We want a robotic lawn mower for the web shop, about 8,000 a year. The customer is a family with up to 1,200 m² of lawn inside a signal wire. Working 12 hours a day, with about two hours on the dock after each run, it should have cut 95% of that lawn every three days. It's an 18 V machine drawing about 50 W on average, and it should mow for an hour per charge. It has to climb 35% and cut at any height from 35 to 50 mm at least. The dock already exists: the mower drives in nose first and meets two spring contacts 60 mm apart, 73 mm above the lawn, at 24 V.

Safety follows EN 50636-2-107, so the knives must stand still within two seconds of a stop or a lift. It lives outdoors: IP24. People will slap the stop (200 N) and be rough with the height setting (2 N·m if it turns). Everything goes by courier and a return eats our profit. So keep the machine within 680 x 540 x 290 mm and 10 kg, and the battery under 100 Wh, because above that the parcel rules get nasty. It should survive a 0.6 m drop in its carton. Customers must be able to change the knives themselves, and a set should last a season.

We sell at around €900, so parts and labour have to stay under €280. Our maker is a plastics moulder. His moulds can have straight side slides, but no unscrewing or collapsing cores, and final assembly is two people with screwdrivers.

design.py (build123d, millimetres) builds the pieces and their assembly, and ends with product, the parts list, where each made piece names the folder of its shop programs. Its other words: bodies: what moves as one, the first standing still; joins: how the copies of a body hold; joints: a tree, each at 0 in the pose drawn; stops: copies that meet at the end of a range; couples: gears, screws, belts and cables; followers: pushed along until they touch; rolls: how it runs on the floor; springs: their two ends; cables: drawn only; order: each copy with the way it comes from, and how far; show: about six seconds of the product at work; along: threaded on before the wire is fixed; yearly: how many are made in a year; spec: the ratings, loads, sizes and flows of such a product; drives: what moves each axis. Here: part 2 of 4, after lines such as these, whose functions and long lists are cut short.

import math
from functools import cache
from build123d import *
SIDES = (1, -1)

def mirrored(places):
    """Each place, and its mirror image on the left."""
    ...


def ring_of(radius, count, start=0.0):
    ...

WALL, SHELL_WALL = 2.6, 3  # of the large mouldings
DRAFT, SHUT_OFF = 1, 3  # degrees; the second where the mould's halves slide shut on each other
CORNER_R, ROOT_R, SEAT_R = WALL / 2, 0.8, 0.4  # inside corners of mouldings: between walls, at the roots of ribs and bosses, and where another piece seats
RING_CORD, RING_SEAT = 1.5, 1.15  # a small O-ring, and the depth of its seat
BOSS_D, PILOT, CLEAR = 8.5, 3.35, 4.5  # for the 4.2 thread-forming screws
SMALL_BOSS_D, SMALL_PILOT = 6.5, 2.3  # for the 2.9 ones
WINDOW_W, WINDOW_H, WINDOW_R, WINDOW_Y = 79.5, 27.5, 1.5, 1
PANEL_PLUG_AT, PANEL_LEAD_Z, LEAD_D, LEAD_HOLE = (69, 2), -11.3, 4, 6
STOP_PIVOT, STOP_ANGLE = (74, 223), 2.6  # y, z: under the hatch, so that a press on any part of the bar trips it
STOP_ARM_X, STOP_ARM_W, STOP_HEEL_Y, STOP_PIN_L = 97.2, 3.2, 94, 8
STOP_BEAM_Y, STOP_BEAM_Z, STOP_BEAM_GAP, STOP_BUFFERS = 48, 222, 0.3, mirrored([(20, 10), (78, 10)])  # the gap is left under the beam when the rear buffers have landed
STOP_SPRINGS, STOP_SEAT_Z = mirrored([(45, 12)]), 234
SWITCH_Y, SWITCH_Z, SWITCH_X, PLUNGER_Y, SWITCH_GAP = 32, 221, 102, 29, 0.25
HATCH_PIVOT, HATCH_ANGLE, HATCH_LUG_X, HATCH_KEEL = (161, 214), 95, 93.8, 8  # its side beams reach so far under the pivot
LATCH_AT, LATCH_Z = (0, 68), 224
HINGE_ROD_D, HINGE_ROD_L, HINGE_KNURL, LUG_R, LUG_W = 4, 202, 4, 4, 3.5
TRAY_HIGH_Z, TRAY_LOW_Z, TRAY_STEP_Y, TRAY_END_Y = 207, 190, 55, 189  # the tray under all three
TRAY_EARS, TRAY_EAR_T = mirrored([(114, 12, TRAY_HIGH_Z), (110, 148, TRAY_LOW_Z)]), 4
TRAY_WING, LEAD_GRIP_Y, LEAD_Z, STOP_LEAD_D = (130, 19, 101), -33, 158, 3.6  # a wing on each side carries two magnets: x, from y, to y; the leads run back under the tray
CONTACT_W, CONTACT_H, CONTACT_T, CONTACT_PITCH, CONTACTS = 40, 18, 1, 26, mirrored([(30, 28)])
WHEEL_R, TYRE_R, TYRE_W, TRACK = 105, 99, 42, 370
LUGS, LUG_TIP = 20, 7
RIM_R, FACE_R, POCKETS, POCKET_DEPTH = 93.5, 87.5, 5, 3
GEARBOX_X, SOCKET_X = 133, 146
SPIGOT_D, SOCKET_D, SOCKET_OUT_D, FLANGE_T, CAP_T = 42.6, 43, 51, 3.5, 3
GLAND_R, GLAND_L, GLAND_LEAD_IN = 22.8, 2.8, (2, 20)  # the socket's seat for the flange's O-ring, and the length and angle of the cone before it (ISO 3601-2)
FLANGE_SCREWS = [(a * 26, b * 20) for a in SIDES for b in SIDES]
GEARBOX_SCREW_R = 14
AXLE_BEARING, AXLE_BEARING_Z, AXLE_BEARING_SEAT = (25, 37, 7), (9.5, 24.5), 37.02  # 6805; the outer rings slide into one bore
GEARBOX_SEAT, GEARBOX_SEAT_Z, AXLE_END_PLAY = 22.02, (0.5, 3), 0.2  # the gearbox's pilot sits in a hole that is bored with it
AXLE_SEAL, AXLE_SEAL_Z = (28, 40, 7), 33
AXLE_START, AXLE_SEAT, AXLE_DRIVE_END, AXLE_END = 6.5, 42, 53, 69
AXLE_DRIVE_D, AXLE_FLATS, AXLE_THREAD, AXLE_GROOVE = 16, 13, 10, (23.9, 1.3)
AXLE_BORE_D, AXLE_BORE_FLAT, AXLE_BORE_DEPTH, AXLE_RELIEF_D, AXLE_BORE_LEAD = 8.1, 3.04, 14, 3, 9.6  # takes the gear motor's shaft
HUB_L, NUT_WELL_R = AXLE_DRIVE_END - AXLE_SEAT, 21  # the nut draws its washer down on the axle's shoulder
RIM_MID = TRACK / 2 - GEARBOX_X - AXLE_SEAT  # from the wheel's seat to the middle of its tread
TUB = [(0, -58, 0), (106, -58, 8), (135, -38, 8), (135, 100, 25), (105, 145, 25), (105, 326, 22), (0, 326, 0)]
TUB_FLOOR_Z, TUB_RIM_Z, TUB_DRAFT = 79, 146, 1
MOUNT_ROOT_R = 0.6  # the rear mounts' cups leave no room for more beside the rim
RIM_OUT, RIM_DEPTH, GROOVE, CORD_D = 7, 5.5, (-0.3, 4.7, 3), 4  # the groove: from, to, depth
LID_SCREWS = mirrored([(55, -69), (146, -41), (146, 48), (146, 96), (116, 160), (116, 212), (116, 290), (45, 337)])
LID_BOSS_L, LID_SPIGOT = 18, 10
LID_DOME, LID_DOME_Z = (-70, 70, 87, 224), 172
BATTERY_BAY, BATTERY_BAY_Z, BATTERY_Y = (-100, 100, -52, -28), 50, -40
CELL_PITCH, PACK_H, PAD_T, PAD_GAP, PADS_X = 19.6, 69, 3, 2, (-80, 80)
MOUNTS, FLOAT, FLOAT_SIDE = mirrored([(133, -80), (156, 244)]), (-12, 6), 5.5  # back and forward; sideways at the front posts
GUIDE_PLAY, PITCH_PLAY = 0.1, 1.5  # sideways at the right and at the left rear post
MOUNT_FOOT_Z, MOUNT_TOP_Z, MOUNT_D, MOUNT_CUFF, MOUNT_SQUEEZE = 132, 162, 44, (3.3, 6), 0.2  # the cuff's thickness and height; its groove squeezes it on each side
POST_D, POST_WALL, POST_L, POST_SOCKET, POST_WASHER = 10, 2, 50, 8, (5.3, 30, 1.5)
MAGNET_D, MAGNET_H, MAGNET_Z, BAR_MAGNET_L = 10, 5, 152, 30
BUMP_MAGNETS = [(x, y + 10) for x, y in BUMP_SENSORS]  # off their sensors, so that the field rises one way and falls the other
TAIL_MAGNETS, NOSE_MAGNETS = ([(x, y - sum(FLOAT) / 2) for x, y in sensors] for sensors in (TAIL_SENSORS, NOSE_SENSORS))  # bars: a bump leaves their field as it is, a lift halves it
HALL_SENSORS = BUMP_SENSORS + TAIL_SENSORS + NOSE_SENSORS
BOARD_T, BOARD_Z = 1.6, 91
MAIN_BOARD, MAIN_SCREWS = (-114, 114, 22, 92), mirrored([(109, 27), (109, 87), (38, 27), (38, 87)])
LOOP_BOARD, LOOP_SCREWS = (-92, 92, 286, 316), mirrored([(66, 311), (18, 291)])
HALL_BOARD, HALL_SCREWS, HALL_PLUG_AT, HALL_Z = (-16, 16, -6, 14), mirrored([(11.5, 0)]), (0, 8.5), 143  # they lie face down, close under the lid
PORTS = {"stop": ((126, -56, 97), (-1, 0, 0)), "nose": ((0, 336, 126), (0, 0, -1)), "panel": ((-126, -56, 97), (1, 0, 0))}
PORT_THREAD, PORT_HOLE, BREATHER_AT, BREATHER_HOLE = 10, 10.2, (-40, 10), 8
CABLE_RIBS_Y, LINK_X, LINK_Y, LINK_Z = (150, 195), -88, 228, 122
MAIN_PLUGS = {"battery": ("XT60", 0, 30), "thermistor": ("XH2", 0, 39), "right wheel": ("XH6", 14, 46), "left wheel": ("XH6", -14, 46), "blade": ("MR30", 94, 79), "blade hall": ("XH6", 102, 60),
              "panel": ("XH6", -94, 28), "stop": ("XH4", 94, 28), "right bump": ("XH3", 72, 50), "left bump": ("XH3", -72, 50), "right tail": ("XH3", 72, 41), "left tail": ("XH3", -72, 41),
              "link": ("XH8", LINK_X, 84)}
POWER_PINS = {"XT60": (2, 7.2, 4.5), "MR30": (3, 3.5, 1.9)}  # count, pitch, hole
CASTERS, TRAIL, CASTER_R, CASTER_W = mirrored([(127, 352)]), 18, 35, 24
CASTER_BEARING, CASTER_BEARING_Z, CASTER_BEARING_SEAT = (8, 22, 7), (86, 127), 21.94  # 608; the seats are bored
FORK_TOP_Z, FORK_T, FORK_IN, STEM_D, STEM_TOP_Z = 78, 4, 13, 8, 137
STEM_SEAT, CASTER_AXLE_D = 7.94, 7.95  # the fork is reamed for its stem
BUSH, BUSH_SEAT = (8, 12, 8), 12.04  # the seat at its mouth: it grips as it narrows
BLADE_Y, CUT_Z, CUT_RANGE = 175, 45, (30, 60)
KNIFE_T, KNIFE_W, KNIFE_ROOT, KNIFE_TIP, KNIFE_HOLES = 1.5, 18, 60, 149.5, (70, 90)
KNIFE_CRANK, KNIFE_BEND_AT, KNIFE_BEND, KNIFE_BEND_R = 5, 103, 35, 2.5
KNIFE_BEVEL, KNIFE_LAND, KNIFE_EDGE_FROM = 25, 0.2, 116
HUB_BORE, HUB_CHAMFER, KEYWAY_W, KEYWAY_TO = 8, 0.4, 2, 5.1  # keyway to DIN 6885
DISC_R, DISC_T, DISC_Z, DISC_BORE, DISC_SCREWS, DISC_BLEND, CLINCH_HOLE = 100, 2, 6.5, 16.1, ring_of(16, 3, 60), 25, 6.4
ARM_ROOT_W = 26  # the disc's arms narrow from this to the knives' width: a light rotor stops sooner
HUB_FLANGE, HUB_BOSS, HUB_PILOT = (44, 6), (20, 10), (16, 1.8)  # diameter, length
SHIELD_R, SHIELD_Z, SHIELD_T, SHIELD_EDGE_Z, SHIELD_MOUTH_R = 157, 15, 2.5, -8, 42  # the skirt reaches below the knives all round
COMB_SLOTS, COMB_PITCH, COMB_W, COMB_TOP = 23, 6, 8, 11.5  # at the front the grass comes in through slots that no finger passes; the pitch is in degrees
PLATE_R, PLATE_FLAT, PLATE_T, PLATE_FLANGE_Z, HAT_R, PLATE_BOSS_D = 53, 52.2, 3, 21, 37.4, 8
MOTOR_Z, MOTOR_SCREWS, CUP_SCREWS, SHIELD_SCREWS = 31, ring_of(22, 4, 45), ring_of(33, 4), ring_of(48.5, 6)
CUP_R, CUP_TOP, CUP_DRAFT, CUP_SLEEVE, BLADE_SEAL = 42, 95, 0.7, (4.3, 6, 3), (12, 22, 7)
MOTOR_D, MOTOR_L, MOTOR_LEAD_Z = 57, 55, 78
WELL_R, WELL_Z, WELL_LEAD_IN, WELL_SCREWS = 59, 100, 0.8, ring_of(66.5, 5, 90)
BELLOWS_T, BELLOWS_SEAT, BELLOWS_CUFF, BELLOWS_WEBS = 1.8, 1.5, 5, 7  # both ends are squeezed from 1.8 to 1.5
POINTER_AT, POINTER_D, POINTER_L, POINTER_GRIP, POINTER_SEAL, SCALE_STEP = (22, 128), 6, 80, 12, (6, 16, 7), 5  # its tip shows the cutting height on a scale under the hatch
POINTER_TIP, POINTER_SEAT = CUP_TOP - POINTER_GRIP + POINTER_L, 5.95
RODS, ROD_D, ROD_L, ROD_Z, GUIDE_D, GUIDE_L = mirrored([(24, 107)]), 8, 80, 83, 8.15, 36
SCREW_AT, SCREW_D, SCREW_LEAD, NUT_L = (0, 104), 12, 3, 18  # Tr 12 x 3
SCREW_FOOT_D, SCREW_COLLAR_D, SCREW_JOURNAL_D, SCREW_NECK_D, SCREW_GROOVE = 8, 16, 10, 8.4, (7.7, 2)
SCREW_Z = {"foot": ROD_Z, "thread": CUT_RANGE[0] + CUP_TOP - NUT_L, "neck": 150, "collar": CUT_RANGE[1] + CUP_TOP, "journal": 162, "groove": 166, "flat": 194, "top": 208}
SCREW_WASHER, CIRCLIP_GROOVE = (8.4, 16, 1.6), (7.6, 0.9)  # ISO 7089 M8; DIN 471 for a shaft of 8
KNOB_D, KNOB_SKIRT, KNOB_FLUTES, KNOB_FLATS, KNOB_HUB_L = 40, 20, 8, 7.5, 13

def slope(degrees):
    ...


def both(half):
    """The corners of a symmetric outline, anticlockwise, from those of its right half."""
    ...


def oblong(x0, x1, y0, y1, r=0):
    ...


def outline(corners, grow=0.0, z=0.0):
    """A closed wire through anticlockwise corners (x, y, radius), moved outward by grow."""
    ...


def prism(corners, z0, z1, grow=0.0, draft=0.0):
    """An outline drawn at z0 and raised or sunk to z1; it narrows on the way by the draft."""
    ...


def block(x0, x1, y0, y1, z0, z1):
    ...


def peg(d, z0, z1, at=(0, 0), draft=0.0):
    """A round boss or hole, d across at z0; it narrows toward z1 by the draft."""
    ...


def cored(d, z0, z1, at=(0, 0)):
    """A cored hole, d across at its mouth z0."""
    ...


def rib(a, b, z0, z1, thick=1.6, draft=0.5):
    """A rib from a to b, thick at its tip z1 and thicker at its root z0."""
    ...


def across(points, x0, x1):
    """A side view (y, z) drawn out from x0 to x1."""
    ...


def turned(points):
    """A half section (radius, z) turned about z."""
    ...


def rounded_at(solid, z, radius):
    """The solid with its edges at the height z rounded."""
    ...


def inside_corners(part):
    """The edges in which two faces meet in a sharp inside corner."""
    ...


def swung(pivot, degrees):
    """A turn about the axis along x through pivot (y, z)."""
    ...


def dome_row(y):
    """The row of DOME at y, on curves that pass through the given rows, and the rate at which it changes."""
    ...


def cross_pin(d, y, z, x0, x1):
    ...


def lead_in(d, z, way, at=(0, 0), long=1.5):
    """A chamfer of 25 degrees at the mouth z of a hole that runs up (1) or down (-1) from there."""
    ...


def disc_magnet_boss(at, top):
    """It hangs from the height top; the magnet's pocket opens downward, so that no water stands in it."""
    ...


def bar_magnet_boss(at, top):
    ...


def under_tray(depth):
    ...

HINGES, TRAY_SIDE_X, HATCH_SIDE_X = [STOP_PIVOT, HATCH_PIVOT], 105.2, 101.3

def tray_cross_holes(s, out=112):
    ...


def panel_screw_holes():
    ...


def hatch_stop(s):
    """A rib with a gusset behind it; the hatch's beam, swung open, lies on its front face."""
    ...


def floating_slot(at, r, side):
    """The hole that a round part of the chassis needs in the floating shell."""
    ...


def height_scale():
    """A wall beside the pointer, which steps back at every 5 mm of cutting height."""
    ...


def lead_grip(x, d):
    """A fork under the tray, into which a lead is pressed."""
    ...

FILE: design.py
@cache
def make_console_tray():
    """Carries keypad, stop bar and hatch behind the shell's opening."""
    wing_x, wing_from, wing_to = TRAY_WING
    plan = both([(0, -75, 0), (109, -68, 6), (109, wing_from, 0), (wing_x, wing_from, 3), (wing_x, wing_to, 3), (107.6, wing_to, 0), (105, TRAY_END_Y, 6), (0, TRAY_END_Y, 0)])
    walls = both([(0, -20, 0), (102.4, -20, 0), (102.4, 54, 300), (97.8, TRAY_END_Y - 3.2, 3), (0, TRAY_END_Y - 3.2, 0)])
    roof = [(y, dome_row(y)[0][3] - SHELL_WALL - 0.8) for y in (3.3, 30, 70, 130, TRAY_END_Y + 5)]
    under_pressed_ribs, under_pressed_beam = (swung(STOP_PIVOT, STOP_ANGLE) * block(-120, 120, -20, 60, 150, z) for z in (STOP_SEAT_Z, STOP_BEAM_Z - STOP_BEAM_GAP))
    forks, notches = zip(*(lead_grip(port_corner(*lane).X, d) for d, lane in REAR_LEADS.values()))

    def pad(x0, x1, y0, y1, z, top):  # a seat whose faces are x0 and x1 at the height z
        return prism(oblong(min(x0, x1), max(x0, x1), y0, y1), TRAY_LOW_Z - 1, top, (z - TRAY_LOW_Z + 1) * slope(0.5), 0.5)

    with BuildPart() as upstand:
        add(prism(walls, TRAY_LOW_Z - 1, 240, 2.7, 0.5))
        add(prism(walls, TRAY_LOW_Z - 1, 240, draft=-0.5), mode=Mode.SUBTRACT)
        add(across([(2.6, 180), (TRAY_END_Y + 5, 180), *roof[::-1]], -120, 120), mode=Mode.INTERSECT)
        add([pad(x - 1.3, x + 1.3, 3.4, y + 4, STOP_SEAT_Z, STOP_SEAT_Z) & under_pressed_ribs for x, y in STOP_BUFFERS])
        add([pad(x - 1.3, x + 1.3, STOP_BEAM_Y - 4, STOP_BEAM_Y + 4, STOP_BEAM_Z, STOP_BEAM_Z) & under_pressed_beam for x, _ in STOP_BUFFERS[2:]])
        add(under_tray(WALL / 2), mode=Mode.SUBTRACT)
    with BuildPart() as seats:
        for s in SIDES:
            add([pad(s * (STOP_ARM_X + STOP_ARM_W + 0.3), s * TRAY_SIDE_X, STOP_PIVOT[0] - 5, STOP_PIVOT[0] + 5, STOP_PIVOT[1], STOP_PIVOT[1] + 4),
                 pad(s * 97.7, s * HATCH_SIDE_X, HATCH_PIVOT[0] - 5, HATCH_PIVOT[0] + 5, HATCH_PIVOT[1], HATCH_PIVOT[1] + 3.6),
                 pad(s * SWITCH_X, s * TRAY_SIDE_X, SWITCH_Y - 10.5, SWITCH_Y + 10.5, SWITCH_Z - 2, SWITCH_Z + 4),
                 pad(s * STOP_ARM_X, s * 103, STOP_HEEL_Y - 3.5, STOP_HEEL_Y - 0.5, STOP_PIVOT[1], STOP_PIVOT[1] - LUG_R), hatch_stop(s)])
        add(pad(-104, 104, 2.6, 4.2, 226, 226) - prism(oblong(PANEL_PLUG_AT[0] - 4, PANEL_PLUG_AT[0] + 4, 0, 7), 224, 228, draft=-5))  # keeps clippings from under the stop bar
        add(under_tray(WALL / 2), mode=Mode.SUBTRACT)
    with BuildPart() as tray:
        add((prism(plan, 140, 240, 5) & under_tray(0)) - under_tray(WALL))
        add([upstand.part, peg(14.5, LATCH_Z, TRAY_LOW_Z - 1, LATCH_AT, -DRAFT), *forks])
        add([boss & under_tray(WALL / 2) for boss in (*(disc_magnet_boss(at, 215) for at in BUMP_MAGNETS), *(bar_magnet_boss(at, 215) for at in TAIL_MAGNETS))])
        fillet([root for root in inside_corners(tray.part) if root.center().Z > MAGNET_Z + 2 * MAGNET_H], ROOT_R)
        add(prism(plan, 140, 240), mode=Mode.INTERSECT)
        add([prism(oblong(x - 7, x + 7, y - 7, y + 7, 5), z - WALL / 2, z - WALL / 2 + h, draft=DRAFT) for x, y, z in TRAY_EARS for h in (WALL / 2, WALL / 2 - TRAY_EAR_T)])
        add([seats.part, *height_scale(), *(peg(5.8, TRAY_HIGH_Z, TRAY_HIGH_Z + 4, at, 3) for at in STOP_SPRINGS)])
        holes = [peg(CLEAR, z - 5, z + 1, (x, y)) for x, y, z in TRAY_EARS]
        holes += [peg(3, TRAY_HIGH_Z, TRAY_HIGH_Z + 5, at) for at in STOP_SPRINGS]
        holes += [peg(10, LATCH_Z + 1, LATCH_Z - 7, LATCH_AT), peg(10.6, LATCH_Z - 7, TRAY_LOW_Z - 5, LATCH_AT, -DRAFT)]
        holes += [prism(floating_slot(at, r, 3), TRAY_LOW_Z - WALL, TRAY_LOW_Z) for at, r in ((SCREW_AT, KNOB_D / 2 + 1.8), (POINTER_AT, POINTER_D / 2 + 1.5))]
        holes += [*notches, peg(14, 200, 210, (PANEL_PLUG_AT[0], 22))]  # the last passes the panel lead's plug
        holes += [prism(oblong(x - 3.5, x + 3.5, SWITCH_Y - 11, SWITCH_Y + 11, 1), 200, 210) for x, in mirrored([(SWITCH_X - 4.2,)])]
        add([*holes, *panel_screw_holes(), *tray_cross_holes(1), *tray_cross_holes(-1)], mode=Mode.SUBTRACT)
    return tray.part


def make_hinge_rod():
    """Pushed right through tray and flap; a knurl at z = 0 bites into the tray's wall."""
    with BuildPart() as rod:
        add(peg(HINGE_ROD_D, 0, HINGE_ROD_L))
        chamfer(rod.edges().filter_by(GeomType.CIRCLE), 0.5)
    return rod.part


def make_charging_contact():
    with BuildPart() as contact:
        with BuildSketch():
            RectangleRounded(CONTACT_W, CONTACT_H, 3)
            with GridLocations(CONTACT_PITCH, 0, 2, 1):
                Circle(3.4 / 2, mode=Mode.SUBTRACT)
        extrude(amount=CONTACT_T)
    return contact.part


RAIN_HEAD, RAIN_SHANK, RAIN_SLOT = (6, 2.2), (3, 10), (0.8, 1)  # diameter and length; the slot holds it while its nut is tightened: width, depth


def make_rain_electrode():
    (head, high), (d, long), (wide, deep) = RAIN_HEAD, RAIN_SHANK, RAIN_SLOT
    with BuildPart() as electrode:
        add(turned([(0, -long), (d / 2 - 0.4, -long), (d / 2, 0.4 - long), (d / 2, 0), (head / 2, 0), (head / 2, high - 0.6), (head / 2 - 0.8, high), (0, high)]))
        add(block(-head, head, -wide / 2, wide / 2, high - deep, high), mode=Mode.SUBTRACT)
    return electrode.part


# ---------------------------------------------------------------- drive wheels; z runs outward from the wheel's seat
RIM_IN, RIM_FACE = RIM_MID - TYRE_W / 2 + 3, RIM_MID + TYRE_W / 2 - 3
RIM_TAPER = (RIM_FACE - RIM_IN) * slope(DRAFT)


def face_pockets(grow, z):
    """The pockets between the spokes, from their floor at z outward."""
    pocket = [(30, -7, 4), (70, -34, 6), (84, 0, 60), (70, 34, 6), (30, 7, 4)]
    return [Rot(0, 0, 360 * k / POCKETS) * prism(pocket, z, z + POCKET_DEPTH + 0.5, grow - 2, -25) for k in range(POCKETS)]


def drive_flats(grow, z0, z1):
    return peg(AXLE_DRIVE_D + 2 * grow, z0, z1) & block(-20, 20, -AXLE_FLATS / 2 - grow, AXLE_FLATS / 2 + grow, z0, z1)


@cache
def make_wheel_rim():
    back = RIM_FACE - WALL
    with BuildPart() as rim:
        add(turned([(0, 0), (11.5, 0), (11.7, HUB_L - 3, CORNER_R), (NUT_WELL_R + 2.3, HUB_L - 3, CORNER_R + WALL), (NUT_WELL_R + 2.7, back, CORNER_R), (RIM_R - WALL - RIM_TAPER, back, CORNER_R),
                    (RIM_R - WALL, RIM_IN), (RIM_R, RIM_IN), (RIM_R - RIM_TAPER, RIM_FACE), (FACE_R, RIM_FACE), (FACE_R, RIM_FACE + 2.5), (FACE_R - 2, RIM_FACE + 2.5), (FACE_R - 4, RIM_FACE),
                    (NUT_WELL_R, RIM_FACE), (NUT_WELL_R, RIM_FACE - 6), (NUT_WELL_R - 0.3, HUB_L, CORNER_R), (0, HUB_L)]))
        spoke_rib = rib((10.5, 0), (NUT_WELL_R + 2, 0), HUB_L - 2, 2) + rib((NUT_WELL_R + 1, 0), (RIM_R - 2, 0), back + 1, 2)
        add([Rot(0, 0, 360 * (k + 0.5) / POCKETS) * spoke_rib for k in range(POCKETS)])
        fillet([root for root in inside_corners(rim.part) if root.center().Z < back + 0.01], ROOT_R)
        add(face_pockets(1.6, back - POCKET_DEPTH))
        add([*face_pockets(0, RIM_FACE - POCKET_DEPTH), drive_flats(0.1, 0, HUB_L)], mode=Mode.SUBTRACT)
    return rim.part


@cache
def make_tyre():
    half = TYRE_W / 2
    with BuildPart() as lug_block:  # a tread block, from the middle of the tread to its edge
        for z, top, tip in ((0, WHEEL_R, LUG_TIP), (half - 1, WHEEL_R - 0.5, LUG_TIP - 1)):
            with BuildSketch(Plane.XY.offset(z)):
                Polygon((TYRE_R - 2, -tip / 2 - 1.5), (top - 0.06, -tip / 2), (top - 0.06, tip / 2), (TYRE_R - 2, tip / 2 + 1.5), align=None)
        loft(ruled=True)
    with BuildPart() as tyre:
        add(turned([(FACE_R, RIM_FACE), (RIM_R - RIM_TAPER, RIM_FACE), (RIM_R, RIM_IN), (RIM_R - 1, RIM_IN), (RIM_R - 0.9, RIM_MID - half), (TYRE_R - 2, RIM_MID - half),
                    (TYRE_R - 0.5, RIM_MID - half + 1.5), (TYRE_R, RIM_MID), (TYRE_R - 0.5, RIM_MID + half - 1.5), (TYRE_R - 2, RIM_MID + half), (FACE_R, RIM_MID + half)]))
        add([Pos(0, 0, RIM_MID) * Rot(0, 0, -90 + 180 * k / LUGS) * Rot(180 * (k % 2), 0, 0) * lug_block.part for k in range(2 * LUGS)])
    return tyre.part


def make_wheel_cap():
    """A soft plug in the mouth of the nut's well; z = 0 on the wheel's face."""
    r = NUT_WELL_R + 0.5
    with BuildPart() as cap:
        add(turned([(0, 1), (r - 2.6, 0), (r - 2.4, -6), (r - 1, -6), (r - 0.06, -4.5), (r, 0), (r + 1.5, 0), (r + 1.4, 1.4), (r - 4.5, 2.4), (0, 3)]))
    return cap.part


# ---------------------------------------------------------------- drive units
SOCKET_Z = SOCKET_X - GEARBOX_X
GLAND_Z = SOCKET_Z - GLAND_LEAD_IN[0]  # the outer end of the O-ring's seat
FLANGE = oblong(-32, 32, -26, 26, 6)
PILOT_R, PILOT_END = 21, AXLE_BEARING_Z[1] + AXLE_BEARING[2]


@cache
def make_motor_mount():
    """It holds the gearbox and both of the axle's bearings."""
    r, seat, pilot, top = SPIGOT_D / 2, AXLE_BEARING_SEAT / 2, GEARBOX_SEAT / 2, SOCKET_Z + FLANGE_T
    (lip, face), collar = GEARBOX_SEAT_Z, GLAND_R - 0.2
    with BuildPart() as mount:
        add(prism(FLANGE, SOCKET_Z, top, draft=DRAFT))
        add(turned([(0, 0), (r - 0.8, 0), (r - 0.15, 1.2), (r, GLAND_Z), (collar, GLAND_Z), (collar + 0.05, SOCKET_Z),  # the collar pushes the O-ring past the socket's lead-in
                    (PILOT_R, top), (PILOT_R - 0.15, PILOT_END - 0.5), (PILOT_R - 0.6, PILOT_END), (0, PILOT_END)]))
        fillet(inside_corners(mount.part), SEAT_R)
        add(turned([(0, 0), (pilot + 0.4, 0), (pilot, lip), (pilot, face), (17.2, face, SEAT_R), (17.4, AXLE_BEARING_Z[0]), (seat, AXLE_BEARING_Z[0]), (seat, PILOT_END - 1),
                    (seat + 0.5, PILOT_END), (0, PILOT_END)]), mode=Mode.SUBTRACT)
        with Locations(*FLANGE_SCREWS):
            Hole(CLEAR / 2)
        with PolarLocations(GEARBOX_SCREW_R, 4, 45):
            Hole(3.4 / 2)
    return mount.part


@cache
def make_bearing_cap():
    foot, end = SOCKET_Z + FLANGE_T, AXLE_SEAL_Z + AXLE_SEAL[2] + 0.4
    bore, seal, shoulder = PILOT_R + 0.1, AXLE_SEAL[1] / 2, PILOT_END + AXLE_END_PLAY
    with BuildPart() as cap:
        add(prism(FLANGE, foot, foot + CAP_T, -0.06, DRAFT))
        add(peg(2 * (bore + WALL), foot, end, draft=2))
        fillet(inside_corners(cap.part), CORNER_R)
        add([Rot(0, 0, a) * (across([(22.5, foot + 1), (31, foot + 1), (31, foot + CAP_T + 1), (22.5, foot + 16)], -2, 2) & rib((0, 20), (0, 32), foot, foot + 17)) for a in (90, -90)])
        add(turned([(0, foot), (bore + 2, foot), (bore + 2, foot + RING_SEAT), (bore, foot + RING_SEAT), (bore - 0.15, shoulder, SEAT_R), (17, shoulder), (17, AXLE_SEAL_Z),
                    (seal, AXLE_SEAL_Z), (seal, end - 0.5), (seal + 0.4, end), (0, end)]), mode=Mode.SUBTRACT)
        with Locations(*[(x, y, foot) for x, y in FLANGE_SCREWS]):
            Hole(CLEAR / 2)
    return cap.part


def axle_relief_centres():
    """Where the cutter runs out in the corners of the bore: along the flat into the round wall, so that the flat drives with its whole width."""
    corner = math.sqrt((AXLE_BORE_D / 2) ** 2 - AXLE_BORE_FLAT**2)
    return [(AXLE_BORE_FLAT - AXLE_RELIEF_D / 2, s * corner) for s in SIDES]


AXLE_NECK = (7.8, 3)  # the thread's relief: diameter, length


@cache
def make_stub_axle():
    journal, collar, drive, thread = AXLE_BEARING[0] / 2, AXLE_SEAL[0] / 2, AXLE_DRIVE_D / 2, AXLE_THREAD / 2
    first, shoulder, (groove, slot), (neck, run) = AXLE_BEARING_Z[0], AXLE_BEARING_Z[1] + AXLE_BEARING[2], AXLE_GROOVE, AXLE_NECK
    with BuildPart() as axle:
        add(turned([(0, AXLE_START), (journal - 0.5, AXLE_START), (journal, AXLE_START + 0.5), (journal, first - slot), (groove / 2, first - slot), (groove / 2, first), (journal, first),
                    (journal, shoulder - slot), (groove / 2, shoulder - slot), (groove / 2, shoulder), (collar, shoulder), (collar, AXLE_SEAT - 1.2), (collar - 0.5, AXLE_SEAT),
                    (drive, AXLE_SEAT), (drive, AXLE_DRIVE_END - 0.5), (drive - 0.5, AXLE_DRIVE_END),
                    (neck / 2, AXLE_DRIVE_END), (neck / 2, AXLE_DRIVE_END + run), (thread, AXLE_DRIVE_END + run), (thread, AXLE_END - 1), (thread - 1, AXLE_END), (0, AXLE_END)]))
        add([block(-10, 10, s * AXLE_FLATS / 2, s * 10, AXLE_SEAT, AXLE_DRIVE_END) for s in SIDES], mode=Mode.SUBTRACT)
        with BuildSketch(Plane.XY.offset(AXLE_START)):
            Circle(AXLE_BORE_D / 2)
            with Locations((AXLE_BORE_FLAT + 2, 0)):
                Rectangle(4, 10, mode=Mode.SUBTRACT)
            with Locations(*axle_relief_centres()):
                Circle(AXLE_RELIEF_D / 2)
        extrude(amount=AXLE_BORE_DEPTH, mode=Mode.SUBTRACT)
        add(peg(AXLE_BORE_LEAD, AXLE_START, AXLE_START + 2, draft=45), mode=Mode.SUBTRACT)
    return axle.part


SPACER_D, SPACER_WALL, SPACER_L = 28, 1.2, AXLE_BEARING_Z[1] - AXLE_BEARING_Z[0] - AXLE_BEARING[2]


def make_sleeve(bore, outside, long):
    with BuildPart() as sleeve:
        with BuildSketch():
            Circle(outside / 2)
            Circle(bore / 2, mode=Mode.SUBTRACT)
        extrude(amount=long)
    return sleeve.part


def make_bearing_spacer():
    return make_sleeve(SPACER_D - 2 * SPACER_WALL, SPACER_D, SPACER_L)


def drive_place(s, z=0.0):
    return Location(Plane((s * (GEARBOX_X + z), 0, WHEEL_R), (0, s, 0), (s, 0, 0)))


# ---------------------------------------------------------------- chassis
def toward_tub(x, y):
    """The nearest place on the tub's wall, and the way from there to (x, y)."""
    foot = outline(both(TUB)).closest_points(Vector(x, y))[0]
    return foot, (Vector(x, y) - foot).normalized()


def outrigger(at, half, rib_z):
    """An arm of the tub's rim: a plate with a rib under each edge."""
    foot, way = toward_tub(*at)
    side, root, tip = Vector(way.Y, -way.X) * half, foot - way * 14, Vector(*at)
    plate = prism([(p.X, p.Y, 0) for p in (root + side, tip + side, tip - side, root - side)], TUB_RIM_Z - WALL, TUB_RIM_Z)
    return [plate, *(rib(tuple(root + side * s)[:2], tuple(tip + side * s)[:2], TUB_RIM_Z, rib_z, 2) for s in SIDES)]


def tub_room(grow=0.0):
    return prism(both(TUB), TUB_RIM_Z, TUB_FLOOR_Z + WALL - grow, grow - WALL, TUB_DRAFT)


def battery_bay(grow=0.0):
    return prism(oblong(*BATTERY_BAY, 3), BATTERY_BAY_Z + WALL - grow, TUB_FLOOR_Z + WALL, grow, -DRAFT)


def post_way(x, y):
    """The slot of a shell post in the tub. The right rear one guides it, and the left one lets the shell grow in the sun; the front ones are wide, so that the nose can swing aside."""
    (back, forward), r = FLOAT, POST_D / 2
    wide = r + (FLOAT_SIDE if y > 0 else GUIDE_PLAY if x > 0 else PITCH_PLAY)
    return prism(oblong(x - wide, x + wide, y - r + back, y + r + forward, wide - 0.05), MOUNT_FOOT_Z - WALL, MOUNT_FOOT_Z)


def mount_spigot(at):
    """The inner wall of the groove that grips a rubber mount's cuff."""
    (thick, high), r = MOUNT_CUFF, MOUNT_D / 2 + MOUNT_SQUEEZE
    return Pos(*at, MOUNT_FOOT_Z) * turned([(r - thick - 1.6, -1), (r - thick, -1), (r - thick - 0.05, high - 2), (r - thick - 0.5, high - 1), (r - thick - 1.5, high - 1)])


def port_place(name):
    """On the tub's outer face: z runs outward, y along the angled plug's arm."""
    (x, y, z), arm = PORTS[name]
    foot, way = toward_tub(x, y)
    out = (way - Vector(0, 0, slope(TUB_DRAFT))).normalized()
    return Plane(foot - way * ((TUB_RIM_Z - z) * slope(TUB_DRAFT)) + Vector(0, 0, z), Vector(arm).cross(out), out).location


def port_corner(name, along, out=0.0, aside=0.0):
    """A place on the way of a lead, so far along from the end of its angled plug."""
    return (port_place(name) * Pos(aside, PORT_ARM + along, PORT_BEND_Z + out)).position


REAR_LEADS = {"panel": (LEAD_D, ("panel", 15)), "right stop": (STOP_LEAD_D, ("stop", 13, -STOP_LEAD_D / 2)), "left stop": (STOP_LEAD_D, ("stop", 22, STOP_LEAD_D / 2))}  # diameter, and where each turns up


def hall_place(x, y):
    """Face down, with its socket toward the middle."""
    return Pos(x, y, HALL_Z) * Rot(0, 0, math.copysign(90, -x)) * Rot(180, 0, 0)


def hall_screws():
    return [tuple((hall_place(*at) * Pos(*hole)).position)[:2] for at in HALL_SENSORS for hole in HALL_SCREWS]


def on_blade(at):
    return at[0], at[1] + BLADE_Y


def bearing_tower_bore():
    (low, high), wide, r = CASTER_BEARING_Z, CASTER_BEARING[2], CASTER_BEARING_SEAT / 2
    return turned([(0, low), (r + 0.4, low), (r, low + 1.4), (r, low + wide), (10.1, low + wide), (9.8, high), (r, high), (r, high + wide), (r + 0.4, high + wide + 1), (r + 0.6, TUB_RIM_Z), (0, TUB_RIM_Z)])


def socket_bore(reach=-3):
    r, floor, (long, angle) = SOCKET_D / 2, GLAND_Z - GLAND_L, GLAND_LEAD_IN
    mouth = GLAND_R + long * slope(angle)
    return turned([(0, reach), (r, reach), (r + 0.15, floor), (GLAND_R, floor), (GLAND_R, GLAND_Z, 1), (mouth, SOCKET_Z, 0.3), (mouth + 0.5, SOCKET_Z), (mouth + 0.5, SOCKET_Z + 1), (0, SOCKET_Z + 1)])


WELL_MOUTH_R = WELL_R - (WELL_Z - TUB_FLOOR_Z) * slope(DRAFT)


def tub_outside():
    """The tub as a solid block, with all that stands out from it."""
    socket = [peg(SOCKET_OUT_D, SOCKET_Z, -3, draft=-DRAFT), *(peg(BOSS_D, SOCKET_Z, -3, at, -DRAFT) for at in FLANGE_SCREWS)]  # for a drive unit
    with BuildPart() as outside:
        add(rounded_at(prism(both(TUB), TUB_RIM_Z, TUB_FLOOR_Z, draft=TUB_DRAFT), TUB_FLOOR_Z, CORNER_R + WALL))
        add([prism(both(TUB), TUB_RIM_Z, TUB_RIM_Z - RIM_DEPTH, RIM_OUT, DRAFT), rounded_at(battery_bay(WALL), BATTERY_BAY_Z, CORNER_R + WALL)])
        fillet(inside_corners(outside.part), CORNER_R)
        add([shape for at in MOUNTS for shape in (*outrigger(at, MOUNT_D / 2, MOUNT_FOOT_Z - WALL), peg(MOUNT_D + 4.8, MOUNT_FOOT_Z - WALL, TUB_RIM_Z, at, -DRAFT))])
        fillet(inside_corners(outside.part), MOUNT_ROOT_R)
        arms = [shape for at in CASTERS for shape in (*outrigger(at, 8.5, 104), Pos(*at) * Rot(0, 0, 90) * peg(27.4, CASTER_BEARING_Z[0] + 1, TUB_RIM_Z, draft=-0.6))]
        for at in LID_SCREWS:
            foot, way = toward_tub(*at)
            arms.append(rib(tuple(foot - way * 2)[:2], at, TUB_RIM_Z - 1, TUB_RIM_Z - LID_BOSS_L + 1, 2))
        add([*arms, *(drive_place(s) * shape for s in SIDES for shape in socket)])
        fillet(inside_corners(outside.part), ROOT_R)
        add([peg(BOSS_D + 0.4, TUB_RIM_Z, TUB_RIM_Z - LID_BOSS_L, at, DRAFT) for at in LID_SCREWS])
        add([drive_place(s) * rib((0, 0), at, 0, SOCKET_Z - 1, 2) for s in SIDES for at in FLANGE_SCREWS])
    return outside.part


def tub_inside():
    """All round the tub's room, and all that stands in it."""
    floor, blade, ring = TUB_FLOOR_Z + WALL, Pos(0, BLADE_Y), WELL_R + WALL
    stands = [peg(14, floor - 1, 95, SCREW_AT, DRAFT), *(blade * peg(BOSS_D, WELL_Z + BELLOWS_SEAT, floor - 1, at, -0.5) for at in WELL_SCREWS)]
    for x, y in hall_screws():
        stands += [peg(SMALL_BOSS_D, HALL_Z - BOARD_T, floor - 1, (x, y), -0.7), rib((x, y), (toward_tub(x, y)[0].X, y - 1), floor - 1, TUB_RIM_Z - LID_SPIGOT - 2, 1.4)]
    stands += [peg(14, floor - 1, CUT_RANGE[0] + CUP_TOP - GUIDE_L - 0.6, at, DRAFT) for at in RODS]
    stands += [peg(SMALL_BOSS_D, BOARD_Z, floor - 1, at, -DRAFT) for at in MAIN_SCREWS + LOOP_SCREWS]
    stands += [rib((-105, y), (LINK_X + 7, y), floor - 1, LINK_Z + 5) for y in CABLE_RIBS_Y]  # they hold the link cable
    stands += [rib((s * 42, BLADE_Y + v * 42), (s * 105, BLADE_Y + v * 82), floor - 1, floor + 7) for s in SIDES for v in (0.8, -0.1)]
    stands += [rib(on_blade(WELL_SCREWS[0]), TUB[-1][:2], floor - 1, floor + 6)]
    with BuildPart() as inside:
        add(block(-200, 200, -150, 400, 0, TUB_RIM_Z))
        add([rounded_at(tub_room(), floor, CORNER_R), rounded_at(battery_bay(), BATTERY_BAY_Z + WALL, CORNER_R)], mode=Mode.SUBTRACT)
        add(stands)
        fillet(inside_corners(inside.part), ROOT_R)
        fillet(inside.faces().sort_by(Axis.Z)[-1].inner_wires()[0].edges(), ROOT_R)  # clear of the root of the lid's spigot
        add(blade * turned([(0, floor - 1), (ring + 2, floor - 1), (ring + 2, floor), (ring, floor, CORNER_R), (WELL_MOUTH_R + WALL, WELL_Z), (0, WELL_Z)]))
        add([blade * rib((0, 0), at, floor - 1, WELL_Z - 1, 3) for at in WELL_SCREWS])
    return inside.part


@cache
def moulded_tub():
    floor, blade = TUB_FLOOR_Z + WALL, Pos(0, BLADE_Y)
    with BuildPart() as tub:
        add(tub_outside())
        add(tub_inside(), mode=Mode.INTERSECT)
        holes = [blade * peg(2 * WELL_R, TUB_FLOOR_Z, WELL_Z, draft=DRAFT), blade * lead_in(2 * WELL_MOUTH_R, WELL_Z, -1, long=WELL_LEAD_IN)]
        holes += [blade * cored(PILOT, WELL_Z + BELLOWS_SEAT, floor - 0.6, at) for at in WELL_SCREWS]
        holes += [shape for at in hall_screws() for shape in (cored(SMALL_PILOT, HALL_Z - BOARD_T, HALL_Z - 11, at), cored(5, TUB_FLOOR_Z, HALL_Z - 14, at))]
        holes += [prism(both(TUB), TUB_RIM_Z - GROOVE[2], TUB_RIM_Z, GROOVE[1]) - prism(both(TUB), TUB_RIM_Z - GROOVE[2], TUB_RIM_Z, GROOVE[0])]
        holes += [cored(PILOT, TUB_RIM_Z, TUB_RIM_Z - LID_BOSS_L + 2.5, at) for at in LID_SCREWS]
        holes += [cored(SMALL_PILOT, BOARD_Z, floor, at) for at in MAIN_SCREWS + LOOP_SCREWS]
        holes += [peg(ROD_D + 0.05, ROD_Z, 100, at) for at in RODS] + [peg(SCREW_FOOT_D + 0.2, SCREW_Z["foot"], 100, SCREW_AT), lead_in(SCREW_FOOT_D + 0.2, 95, -1, SCREW_AT)]
        holes += [shape for at in MOUNTS for shape in (peg(MOUNT_D - 2 * MOUNT_SQUEEZE, MOUNT_FOOT_Z, TUB_RIM_Z, at, -DRAFT), lead_in(MOUNT_D, TUB_RIM_Z, -1, at, 1), post_way(*at))]
        holes += [Pos(*at) * bearing_tower_bore() for at in CASTERS]
        holes += [drive_place(s) * hole for s in SIDES for hole in (socket_bore(), *(cored(PILOT, SOCKET_Z, 2.5, at) for at in FLANGE_SCREWS))]
        holes += [prism(oblong(LINK_X - 2.7, LINK_X + 2.7, y - 3, y + 3), LINK_Z - 2.7, LINK_Z + 6, draft=-DRAFT) for y in CABLE_RIBS_Y]
        add(holes, mode=Mode.SUBTRACT)
        add([mount_spigot(at) for at in MOUNTS])
    return tub.part


@cache
def make_tub():
    with BuildPart() as tub:
        add(moulded_tub())
        add([port_place(name) * peg(PORT_HOLE, 1, -WALL - 1) for name in PORTS], mode=Mode.SUBTRACT)
    return tub.part


def make_lid_seal():
    """A ring of round cord, 50 Shore A, which the lid squeezes by a quarter; z = 0 is its middle."""
    path = outline(both(TUB), (GROOVE[0] + GROOVE[1]) / 2)
    with BuildPart() as seal:
        with BuildSketch(Plane(path @ 0, z_dir=path % 0)):
            Circle(CORD_D / 2)
        sweep(path=path)
    return seal.part


def lid_dome(depth=0.0):
    return prism(oblong(*LID_DOME, 20), TUB_RIM_Z, LID_DOME_Z - depth, -depth, 3)

@cache
def make_lid():
    top, roof = TUB_RIM_Z + WALL, LID_DOME_Z - WALL
    pack_top, rod_boss_z = BATTERY_BAY_Z + WALL + 2 * PAD_GAP + PACK_H, CUT_RANGE[1] + CUP_TOP + 0.6
    with BuildPart() as lid:
        add(prism(both(TUB), TUB_RIM_Z, top, RIM_OUT))
        add(rounded_at(lid_dome(), LID_DOME_Z, CORNER_R + WALL))
        add(lid_dome(WALL), mode=Mode.SUBTRACT)
        fillet(lid.faces().sort_by(Axis.Z)[0].inner_wires()[0].edges(), CORNER_R + WALL)
        fillet(inside_corners(lid.part), CORNER_R)
        under = [prism(both(TUB), TUB_RIM_Z, TUB_RIM_Z - LID_SPIGOT, -WALL - 0.3, 2) - prism(both(TUB), TUB_RIM_Z, TUB_RIM_Z - LID_SPIGOT, -WALL - 2.4, -DRAFT)]  # locates it, and keeps it flat on the seal
        under += [peg(13, rod_boss_z, roof + 1, at, -DRAFT) for at in RODS]
        under += [peg(15.5, SCREW_Z["journal"] + 0.3, roof + 1, SCREW_AT, -DRAFT), peg(15.5, LID_DOME_Z + 6, roof + 1, SCREW_AT, -DRAFT)]
        under += [peg(POINTER_SEAL[1] + 5, LID_DOME_Z + POINTER_SEAL[2], roof + 1, POINTER_AT, -DRAFT)]
        under += [peg(14, pack_top, top - 1, (x, BATTERY_Y), -DRAFT) - peg(10.5, pack_top, TUB_RIM_Z, (x, BATTERY_Y), DRAFT) for x in PADS_X]  # hold the battery down
        under += [rib((-w, y), (w, y), top - 1, TUB_RIM_Z - 5) for y, w in ((-18, 131), (55, 131), (245, 101))]
        add(under)
        fillet(inside_corners(lid.part), ROOT_R)
        add([peg(12, TUB_RIM_Z, top, at) for at in LID_SCREWS])
        holes = [peg(CLEAR, TUB_RIM_Z, top, at) for at in LID_SCREWS] + [peg(BREATHER_HOLE, TUB_RIM_Z, top, BREATHER_AT)]
        holes += [cored(ROD_D + 0.25, rod_boss_z, ROD_Z + ROD_L + 0.4, at) for at in RODS] + [cored(ROD_D - 0.6, 150, roof, at) for at in RODS]
        holes += [lead_in(ROD_D + 0.2, rod_boss_z, 1, at, 2) for at in RODS] + [lead_in(SCREW_JOURNAL_D + 0.2, SCREW_Z["journal"] + 0.3, 1, SCREW_AT)]
        holes += [peg(POINTER_D + 3, roof, LID_DOME_Z, POINTER_AT), peg(POINTER_SEAL[1], LID_DOME_Z, 190, POINTER_AT), lead_in(POINTER_SEAL[1], LID_DOME_Z + POINTER_SEAL[2], -1, POINTER_AT, 0.8)]
        holes += [peg(SCREW_JOURNAL_D + 0.2, 150, SCREW_Z["groove"] + 4, SCREW_AT), peg(SCREW_JOURNAL_D + 0.4, SCREW_Z["groove"] + 4, 190, SCREW_AT, -DRAFT)]
        add(holes, mode=Mode.SUBTRACT)
    return lid.part


MOUNT_H = MOUNT_TOP_Z - MOUNT_FOOT_Z


def make_shell_mount():
    """A hollow rubber cone, about 4 N/mm sideways. It carries the shell, cushions a bump and centres the shell again; the post slides up through its collar when the shell is lifted."""
    foot, collar, (thick, high) = MOUNT_D / 2, POST_D / 2 + 0.2, MOUNT_CUFF
    with BuildPart() as mount:
        add(turned([(foot - thick, 0), (foot, 0), (foot, high), (collar + 3.5, MOUNT_H - 5), (collar + 3.3, MOUNT_H), (collar + 0.6, MOUNT_H), (collar, MOUNT_H - 1), (collar, MOUNT_H - 5),
                    (foot - thick, high)]))
    return mount.part


def make_post():
    """A tube that stands in a socket of the shell. Its screw clamps it between the washer and the insert's flange, metal on metal."""
    return make_sleeve(POST_D - 2 * POST_WALL, POST_D, POST_L)


PAD_W = 20


def make_battery_pad():
    with BuildPart() as pad:
        with BuildSketch():
            RectangleRounded(PAD_W, PAD_W, 2)
        extrude(amount=PAD_T)
    return pad.part


# ---------------------------------------------------------------- casters
FORK_SEAT_Z, STEM_HEAD = FORK_TOP_Z - FORK_T, (13, 2.5)
CASTER_AXLE_GRIP = 2 * (FORK_IN + FORK_T) + 0.4


@cache
def make_caster_fork():
    """z = 0 on the lawn; the wheel trails toward -y."""
    eye, grow = 10, (FORK_TOP_Z - CASTER_R) * slope(0.5)
    side = outline([(-TRAIL - eye, CASTER_R - eye, eye - 0.5), (-TRAIL + eye - 3, CASTER_R - eye, eye - 2), (13, FORK_SEAT_Z - 2, 6), (13.2, FORK_TOP_Z, 0), (-TRAIL - eye - 1, FORK_TOP_Z, 0)])
    with BuildPart() as fork:
        add(Solid.extrude(Plane.YZ.offset(-25) * Face(side), (50, 0, 0)))
        add(prism(oblong(-FORK_IN - FORK_T, FORK_IN + FORK_T, -50, 50), FORK_TOP_Z, 20, grow - 0.06, 0.5), mode=Mode.INTERSECT)
        add(prism(oblong(-FORK_IN, FORK_IN, -50, 50), FORK_SEAT_Z, 20, -grow + 0.1, -0.5), mode=Mode.SUBTRACT)
        add([peg(15, FORK_TOP_Z, CASTER_BEARING_Z[0] - 1.5, draft=DRAFT), peg(12, FORK_TOP_Z, CASTER_BEARING_Z[0], draft=DRAFT)])
        add([rib((0, 0), end, FORK_TOP_Z - 1, FORK_TOP_Z + 4, 2) for end in ((-14, -26), (14, -26))])
        add([peg(STEM_SEAT, 60, 100), cross_pin(8.1, -TRAIL, CASTER_R, -25, 25)], mode=Mode.SUBTRACT)
    return fork.part


@cache
def make_caster_wheel():
    half, hub, seat = CASTER_W / 2, BUSH_SEAT / 2, CASTER_W / 2 + 0.5 - BUSH[2]
    upper = [(BUSH[0] / 2 + 0.8, 0), (BUSH[0] / 2 + 0.9, seat), (hub - 0.066, seat), (hub, half), (hub + 2.6, half), (hub + 2.9, 1.5), (CASTER_R - 3.6, 1.5), (CASTER_R - 3.3, half)]
    with BuildPart() as wheel:
        with BuildSketch(Plane.XZ):
            with BuildLine():
                Polyline(*((r, -z) for r, z in upper[:0:-1]), *upper)
                Polyline(upper[-1], (CASTER_R - 1.8, half))
                ThreePointArc((CASTER_R - 1.8, half), (CASTER_R, 0), (CASTER_R - 1.8, -half))
                Polyline((CASTER_R - 1.8, -half), (upper[-1][0], -half))
            make_face()
        revolve(axis=Axis.Z)
        add([Rot(0, 0, a) * rib((hub + 1.5, 0), (CASTER_R - 2.5, 0), 0, s * (half - 2), 1.4) for a in range(0, 360, 60) for s in SIDES])
    return wheel.part


def grooved_pin(d, grip, beyond):
    """A headed pin from z = 0 up, whose circlip bears at the height grip."""
    r, (head, high), (groove, slot) = d / 2, STEM_HEAD, CIRCLIP_GROOVE
    with BuildPart() as pin:
        add(turned([(0, -high), (head / 2 - 0.6, -high), (head / 2, 0.6 - high), (head / 2, 0), (r, 0), (r, grip), (groove / 2, grip), (groove / 2, grip + slot), (r, grip + slot),
                    (r, grip + beyond - 0.6), (r - 0.6, grip + beyond), (0, grip + beyond)]))
    return pin.part


STEM_GRIP, STEM_BEYOND = CASTER_BEARING_Z[1] + CASTER_BEARING[2] - FORK_SEAT_Z, STEM_TOP_Z - CASTER_BEARING_Z[1] - CASTER_BEARING[2]


def make_caster_stem():
    return grooved_pin(STEM_D, STEM_GRIP, STEM_BEYOND)


def make_caster_axle():
    return grooved_pin(CASTER_AXLE_D, CASTER_AXLE_GRIP, STEM_BEYOND)


# ---------------------------------------------------------------- cutting unit
def from_blade(at):
    return at[0], at[1] - BLADE_Y


LEDGE_Z, SKIRT_Z = MOTOR_Z + CUP_SLEEVE[2], PLATE_FLANGE_Z + BELLOWS_SEAT  # the cup's ledge lies on the motor plate, and its skirt on the bellows' foot


def cup_room(grow=0.0):
    return peg(2 * (CUP_R - SHIELD_T + grow), CUP_TOP, LEDGE_Z - grow, draft=CUP_DRAFT)


def cup_notch():
    return prism(oblong(CUP_R - 6, CUP_R + 6, -8, 8), MOTOR_LEAD_Z - 4, CUP_TOP, draft=-SHUT_OFF)


@cache
def make_motor_cup():
    rods, nut, pointer, foot = [from_blade(at) for at in RODS], from_blade(SCREW_AT), from_blade(POINTER_AT), CUP_TOP - GUIDE_L
    (x, y), web = rods[0], CUP_TOP - NUT_L
    with BuildPart() as cup:
        add([peg(2 * CUP_R, CUP_TOP, SKIRT_Z, draft=CUP_DRAFT), prism([(-x, y, 0), (x, y, 0), (x + 7, -15, 0), (-x - 7, -15, 0)], CUP_TOP - 3, CUP_TOP)])
        add([peg(14, CUP_TOP, foot, at, CUP_DRAFT) for at in rods] + [peg(19, CUP_TOP, web, nut, CUP_DRAFT), peg(POINTER_D + 5, CUP_TOP, CUP_TOP - POINTER_GRIP - 3.5, pointer, CUP_DRAFT)])
        add([rib(at, (math.copysign(x + 6, at[0]), -18), CUP_TOP, web, 2) for at in rods] + [rib(rods[0], rods[1], CUP_TOP, web, 2), rib(nut, (0, -30), CUP_TOP, web, 2)])
        fillet(inside_corners(cup.part), ROOT_R)
        holes = [rounded_at(cup_room(), LEDGE_Z, CORNER_R), rounded_at(peg(2 * HAT_R + 2.6, SKIRT_Z, MOTOR_Z, draft=DRAFT), MOTOR_Z, CORNER_R)]
        holes += [cup_notch(), peg(MOTOR_D + 0.8, MOTOR_Z, LEDGE_Z), peg(SCREW_D, 60, CUP_TOP, nut)]
        holes += [peg(CUP_SLEEVE[1] + 0.1, MOTOR_Z, LEDGE_Z, at) for at in CUP_SCREWS] + [peg(GUIDE_D, CUP_TOP, foot, at) for at in rods]
        holes += [Pos(*pointer, CUP_TOP - POINTER_GRIP) * turned([(0, -POINTER_SEAT / 2 * slope(31)), (POINTER_SEAT / 2, 0), (POINTER_SEAT / 2, POINTER_GRIP), (0, POINTER_GRIP)])]  # with the drill's point
        add(holes + [lead_in(POINTER_SEAT, CUP_TOP, -1, pointer, 1)], mode=Mode.SUBTRACT)
    return cup.part


PLATE_Z, SEAL_Z, CUP_THREAD_L = MOTOR_Z - PLATE_T, MOTOR_Z - PLATE_T - BLADE_SEAL[2], 8.5


@cache
def make_motor_plate():
    """Die cast. The motor's face lies on it, and the air that the knives stir cools its underside. One bore takes the motor's pilot and the seal."""
    flange, seat = SHIELD_Z + SHIELD_T, BLADE_SEAL[1] / 2
    section = [(seat + 0.5, SEAL_Z, 0), (seat + 2.8, SEAL_Z, 0.5), (seat + 3.2, PLATE_Z, 1.5), (HAT_R - 3.3, PLATE_Z, 1.5), (HAT_R - 2.7, flange, 1.5), (PLATE_R, flange, 0), (PLATE_R - 0.15, PLATE_FLANGE_Z, 0.5),
               (HAT_R, PLATE_FLANGE_Z, 0.5), (HAT_R - 0.3, MOTOR_Z, 0.5), (seat + 0.5, MOTOR_Z, 0), (seat, MOTOR_Z - 0.5, 0), (seat, SEAL_Z + 1, 0)]
    with BuildPart() as plate:
        revolve(Plane.XZ * Face(outline(section)), Axis.Z)
        add([peg(PLATE_BOSS_D, PLATE_Z + 1, flange - 0.5, at, 2) for at in CUP_SCREWS])
        add([peg(PLATE_BOSS_D, flange, SHIELD_Z, at, 2) for at in SHIELD_SCREWS])  # they pass through the shield, so that its screws seat on metal
        add([shape for at in MOTOR_SCREWS for shape in (peg(CLEAR, PLATE_Z, MOTOR_Z, at), peg(7.8, MOTOR_Z - RING_SEAT, MOTOR_Z, at))], mode=Mode.SUBTRACT)  # an O-ring round each screw
        add([peg(4, SHIELD_Z, PLATE_FLANGE_Z, at) for at in SHIELD_SCREWS], mode=Mode.SUBTRACT)
        add(across([(PLATE_FLAT, flange), (PLATE_R + 1, flange), (PLATE_R + 1, PLATE_FLANGE_Z), (PLATE_FLAT - 0.15, PLATE_FLANGE_Z)], -20, 20), mode=Mode.SUBTRACT)  # for the gate
        add([shape for at in CUP_SCREWS for shape in (peg(4, MOTOR_Z, MOTOR_Z - CUP_THREAD_L, at), peg(3.3, MOTOR_Z, MOTOR_Z - CUP_THREAD_L - 1.5, at))], mode=Mode.SUBTRACT)
    return plate.part


def comb_slots():
    slot = prism(oblong(-COMB_W / 2, COMB_W / 2, SHIELD_R - 6, SHIELD_R + 1), SHIELD_EDGE_Z, COMB_TOP, draft=SHUT_OFF)
    return [Rot(0, 0, COMB_PITCH * (k - COMB_SLOTS // 2)) * slot for k in range(COMB_SLOTS)]


@cache
def make_blade_shield():
    top, lean = SHIELD_Z + SHIELD_T, (SHIELD_Z - SHIELD_EDGE_Z) * slope(DRAFT)
    section = [(SHIELD_MOUTH_R, SHIELD_Z, 0), (SHIELD_R - 4.2 - lean, SHIELD_Z, 0), (SHIELD_R - 3 - lean, SHIELD_Z - 1.2, 0), (SHIELD_R - 3, SHIELD_EDGE_Z, 0), (SHIELD_R, SHIELD_EDGE_Z, 0),
               (SHIELD_R - lean, top, 4.5), (SHIELD_MOUTH_R, top, 0)]
    with BuildPart() as shield:
        revolve(Plane.XZ * Face(outline(section)), Axis.Z)
        add([*comb_slots(), *(peg(PLATE_BOSS_D + 0.4, SHIELD_Z, top, at) for at in SHIELD_SCREWS)], mode=Mode.SUBTRACT)
    return shield.part


BELLOWS_L = WELL_Z - CUT_Z - PLATE_FLANGE_Z


def bellows_line(shift):
    """The bellows' wall from its foot on the motor plate to its flange on the well's rim: inner face at shift = 0, outer face at 1."""
    first, last, face = BELLOWS_T + 0.5, BELLOWS_L - BELLOWS_CUFF, BELLOWS_T * (1 - shift)
    folds = [(CUP_R + (11.5 if k % 2 else 1.3) + 3 * shift, first + k * (last - first) / BELLOWS_WEBS) for k in range(BELLOWS_WEBS)]
    cuff = WELL_MOUTH_R - face
    return [(HAT_R + 0.6, face), (folds[0][0], face), *folds, (cuff, last + 0.5 - shift), (cuff, BELLOWS_L + face), (WELL_R + WALL, BELLOWS_L + face)]


def make_bellows():
    with BuildPart() as bellows:
        add(turned(bellows_line(1) + bellows_line(0)[::-1]))
    return bellows.part


def make_bellows_ring():
    """Its spigot squeezes the bellows' cuff against the well's wall, and its rim holds the flange down; z = 0 under the rim."""
    r, foot = WELL_MOUTH_R - BELLOWS_SEAT, 1 - BELLOWS_CUFF - BELLOWS_SEAT
    with BuildPart() as ring:
        add([shape for at in WELL_SCREWS for shape in (peg(BOSS_D + 1, 0, WALL, at), rib((0, 0), at, 0, WALL, BOSS_D, 0))])
        add(turned([(0, foot), (r - 0.6, foot), (r - 0.04, foot + 1), (r, 0), (WELL_R + 4, 0), (WELL_R + 4, WALL), (0, WALL)]))
        add([peg(2 * (r - 2.3), foot, WALL, draft=-DRAFT), *(peg(CLEAR, 0, WALL, at) for at in WELL_SCREWS)], mode=Mode.SUBTRACT)
    return ring.part


HUB_Z = DISC_Z + DISC_T  # the hub's flange lies on the disc


def make_blade_hub():
    """z = 0 under its flange."""
    with BuildPart() as hub:
        add([peg(HUB_FLANGE[0], 0, HUB_FLANGE[1]), peg(HUB_BOSS[0], 0, HUB_BOSS[1]), peg(HUB_PILOT[0], 0, -HUB_PILOT[1])])
        chamfer([e for e in hub.edges().filter_by(GeomType.CIRCLE) if e.radius > 20 or not -1 < e.center().Z < 10], HUB_CHAMFER)
        Hole(HUB_BORE / 2)
        add(block(0, KEYWAY_TO, -KEYWAY_W / 2, KEYWAY_W / 2, -5, 15), mode=Mode.SUBTRACT)
        with Locations(*DISC_SCREWS):
            Hole(4 / 2)
    return hub.part


def knife_inserts():
    return [at for r in KNIFE_HOLES for at in ring_of(r, 4)]


def disc_outline():
    half, root = KNIFE_W / 2, ARM_ROOT_W / 2
    arm = [Vector(DISC_R, -half), Vector(DISC_R, half), Vector(root, root)]
    return [(*tuple(corner.rotate(Axis.Z, a))[:2], r) for a in range(0, 360, 90) for corner, r in zip(arm, (4, 4, DISC_BLEND))]


@cache
def make_blade_disc():
    """Mild steel: at a strike an arm folds back, at 0.7 to 0.9 kN on the knife's tip, while the knife's screws would bear 1.5. z = 0 on its underside."""
    with BuildPart() as disc:
        add(prism(disc_outline(), 0, DISC_T))
        Hole(DISC_BORE / 2)
        with Locations(*knife_inserts()):
            Hole(CLINCH_HOLE / 2)
        with Locations(*DISC_SCREWS):
            Hole(CLEAR / 2)
    return disc.part


def knife_crank():
    """The crank's straight length, and the x at which the blade is level again."""
    a, r = math.radians(KNIFE_BEND), KNIFE_BEND_R + KNIFE_T / 2
    straight = (KNIFE_CRANK - 2 * r * (1 - math.cos(a))) / math.sin(a)
    return straight, KNIFE_BEND_AT + 2 * r * math.sin(a) + straight * math.cos(a)


@cache
def make_knife():
    """x runs outward from the blade's axis; the root lies on z = 0 and the blade is cranked up. Both long edges cut; turned over, it has its bevels on top."""
    r, half = KNIFE_BEND_R + KNIFE_T / 2, KNIFE_W / 2
    lead = r * slope(KNIFE_BEND / 2)
    mid = [(KNIFE_ROOT, KNIFE_T / 2), (KNIFE_BEND_AT + lead, KNIFE_T / 2), (knife_crank()[1] - lead, KNIFE_T / 2 + KNIFE_CRANK), (KNIFE_TIP, KNIFE_T / 2 + KNIFE_CRANK)]
    shift = KNIFE_T / 2 * slope(KNIFE_BEND / 2)
    under = [(x + shift * (0 < k < 3), z - KNIFE_T / 2, (0, r + KNIFE_T / 2, KNIFE_BEND_R, 0)[k]) for k, (x, z) in enumerate(mid)]
    over = [(x - shift * (0 < k < 3), z + KNIFE_T / 2, (0, KNIFE_BEND_R, r + KNIFE_T / 2, 0)[k]) for k, (x, z) in enumerate(mid)]
    land = KNIFE_CRANK + KNIFE_T - KNIFE_LAND
    with BuildPart() as knife:
        extrude(Plane.XZ * Face(outline(under + over[::-1])), amount=half, both=True)
        add(prism(oblong(KNIFE_ROOT, KNIFE_TIP, -half, half, 2), -1, 10), mode=Mode.INTERSECT)
        with Locations(*[(x, 0) for x in KNIFE_HOLES]):
            Hole(5.5 / 2)
        add([across([(s * half, land), (s * (half - 5), land - 5 * slope(KNIFE_BEVEL)), (s * half, land - 5)], KNIFE_EDGE_FROM, KNIFE_TIP + 1) for s in SIDES], mode=Mode.SUBTRACT)
    return knife.part


SCREW_CLIP_Z = SCREW_Z["thread"] - SCREW_WASHER[2]  # its circlip bears here


def make_height_screw():
    z, foot, thread, neck, collar, journal = SCREW_Z, *(d / 2 for d in (SCREW_FOOT_D, SCREW_D, SCREW_NECK_D, SCREW_COLLAR_D, SCREW_JOURNAL_D))
    with BuildPart() as screw:
        add(turned([(0, z["foot"]), (foot - 0.5, z["foot"]), (foot, z["foot"] + 0.5), (foot, z["thread"]), (thread - 1, z["thread"]), (thread, z["thread"] + 1), (thread, z["neck"]), (neck, z["neck"]),
                    (neck, z["collar"]), (collar, z["collar"]), (collar, z["journal"]), (journal, z["journal"]), (journal, z["top"] - 0.5), (journal - 0.5, z["top"]), (0, z["top"])]))
        for (groove, slot), at in ((SCREW_GROOVE, z["groove"]), (CIRCLIP_GROOVE, SCREW_CLIP_Z - CIRCLIP_GROOVE[1])):
            add(peg(SCREW_D, at, at + slot) - peg(groove, at, at + slot), mode=Mode.SUBTRACT)
        add([peg(4, z["top"], z["top"] - 10), *(block(s * KNOB_FLATS / 2, s * 6, -6, 6, z["flat"], z["top"]) for s in SIDES)], mode=Mode.SUBTRACT)
    return screw.part


def knob_outline():
    return [(x, y, 4) for pair in zip(ring_of(KNOB_D / 2 + 0.9, KNOB_FLUTES), ring_of(KNOB_D / 2 - 3.6, KNOB_FLUTES, 180 / KNOB_FLUTES)) for x, y in pair]


@cache
def make_height_knob():
    """z = 0 on the end of the height screw."""
    with BuildPart() as knob:
        add(prism(knob_outline(), -KNOB_SKIRT, WALL, draft=DRAFT))
        fillet(knob.faces().sort_by(Axis.Z)[-1].edges(), 1.2)
        add(prism(knob_outline(), -KNOB_SKIRT, 0, -2, DRAFT), mode=Mode.SUBTRACT)
        add(peg(14.5, -KNOB_HUB_L, 1, draft=-DRAFT))
        fillet(inside_corners(knob.part), 1)
        add([peg(SCREW_JOURNAL_D + 0.02, 0, -KNOB_SKIRT, draft=-0.5) & prism(oblong(-KNOB_FLATS / 2, KNOB_FLATS / 2, -8, 8), 0, -KNOB_SKIRT, draft=-0.5), peg(CLEAR, -1, 5)], mode=Mode.SUBTRACT)
    return knob.part


# ---------------------------------------------------------------- bare circuit boards
BOARD_CORNER_R = 3
LCD_WINDOW = (-49, 49, WINDOW_Y - 20.2, WINDOW_Y + 20.2)


def bare_board(limits, holes, hole_d=3.2):
    with BuildPart() as board:
        add(prism(oblong(*limits, BOARD_CORNER_R), 0, BOARD_T))
        with Locations(*holes):
            Hole(hole_d / 2)
    return board.part


def make_main_board():
    with BuildPart() as board:
        add(bare_board(MAIN_BOARD, MAIN_SCREWS))
        for kind, x, y in (MAIN_PLUGS[name] for name in ("battery", "blade")):  # for the power sockets' pins
            count, pitch, hole = POWER_PINS[kind]
            with Locations((x, y)), GridLocations(pitch, 0, count, 1):
                Hole(hole / 2)
    return board.part
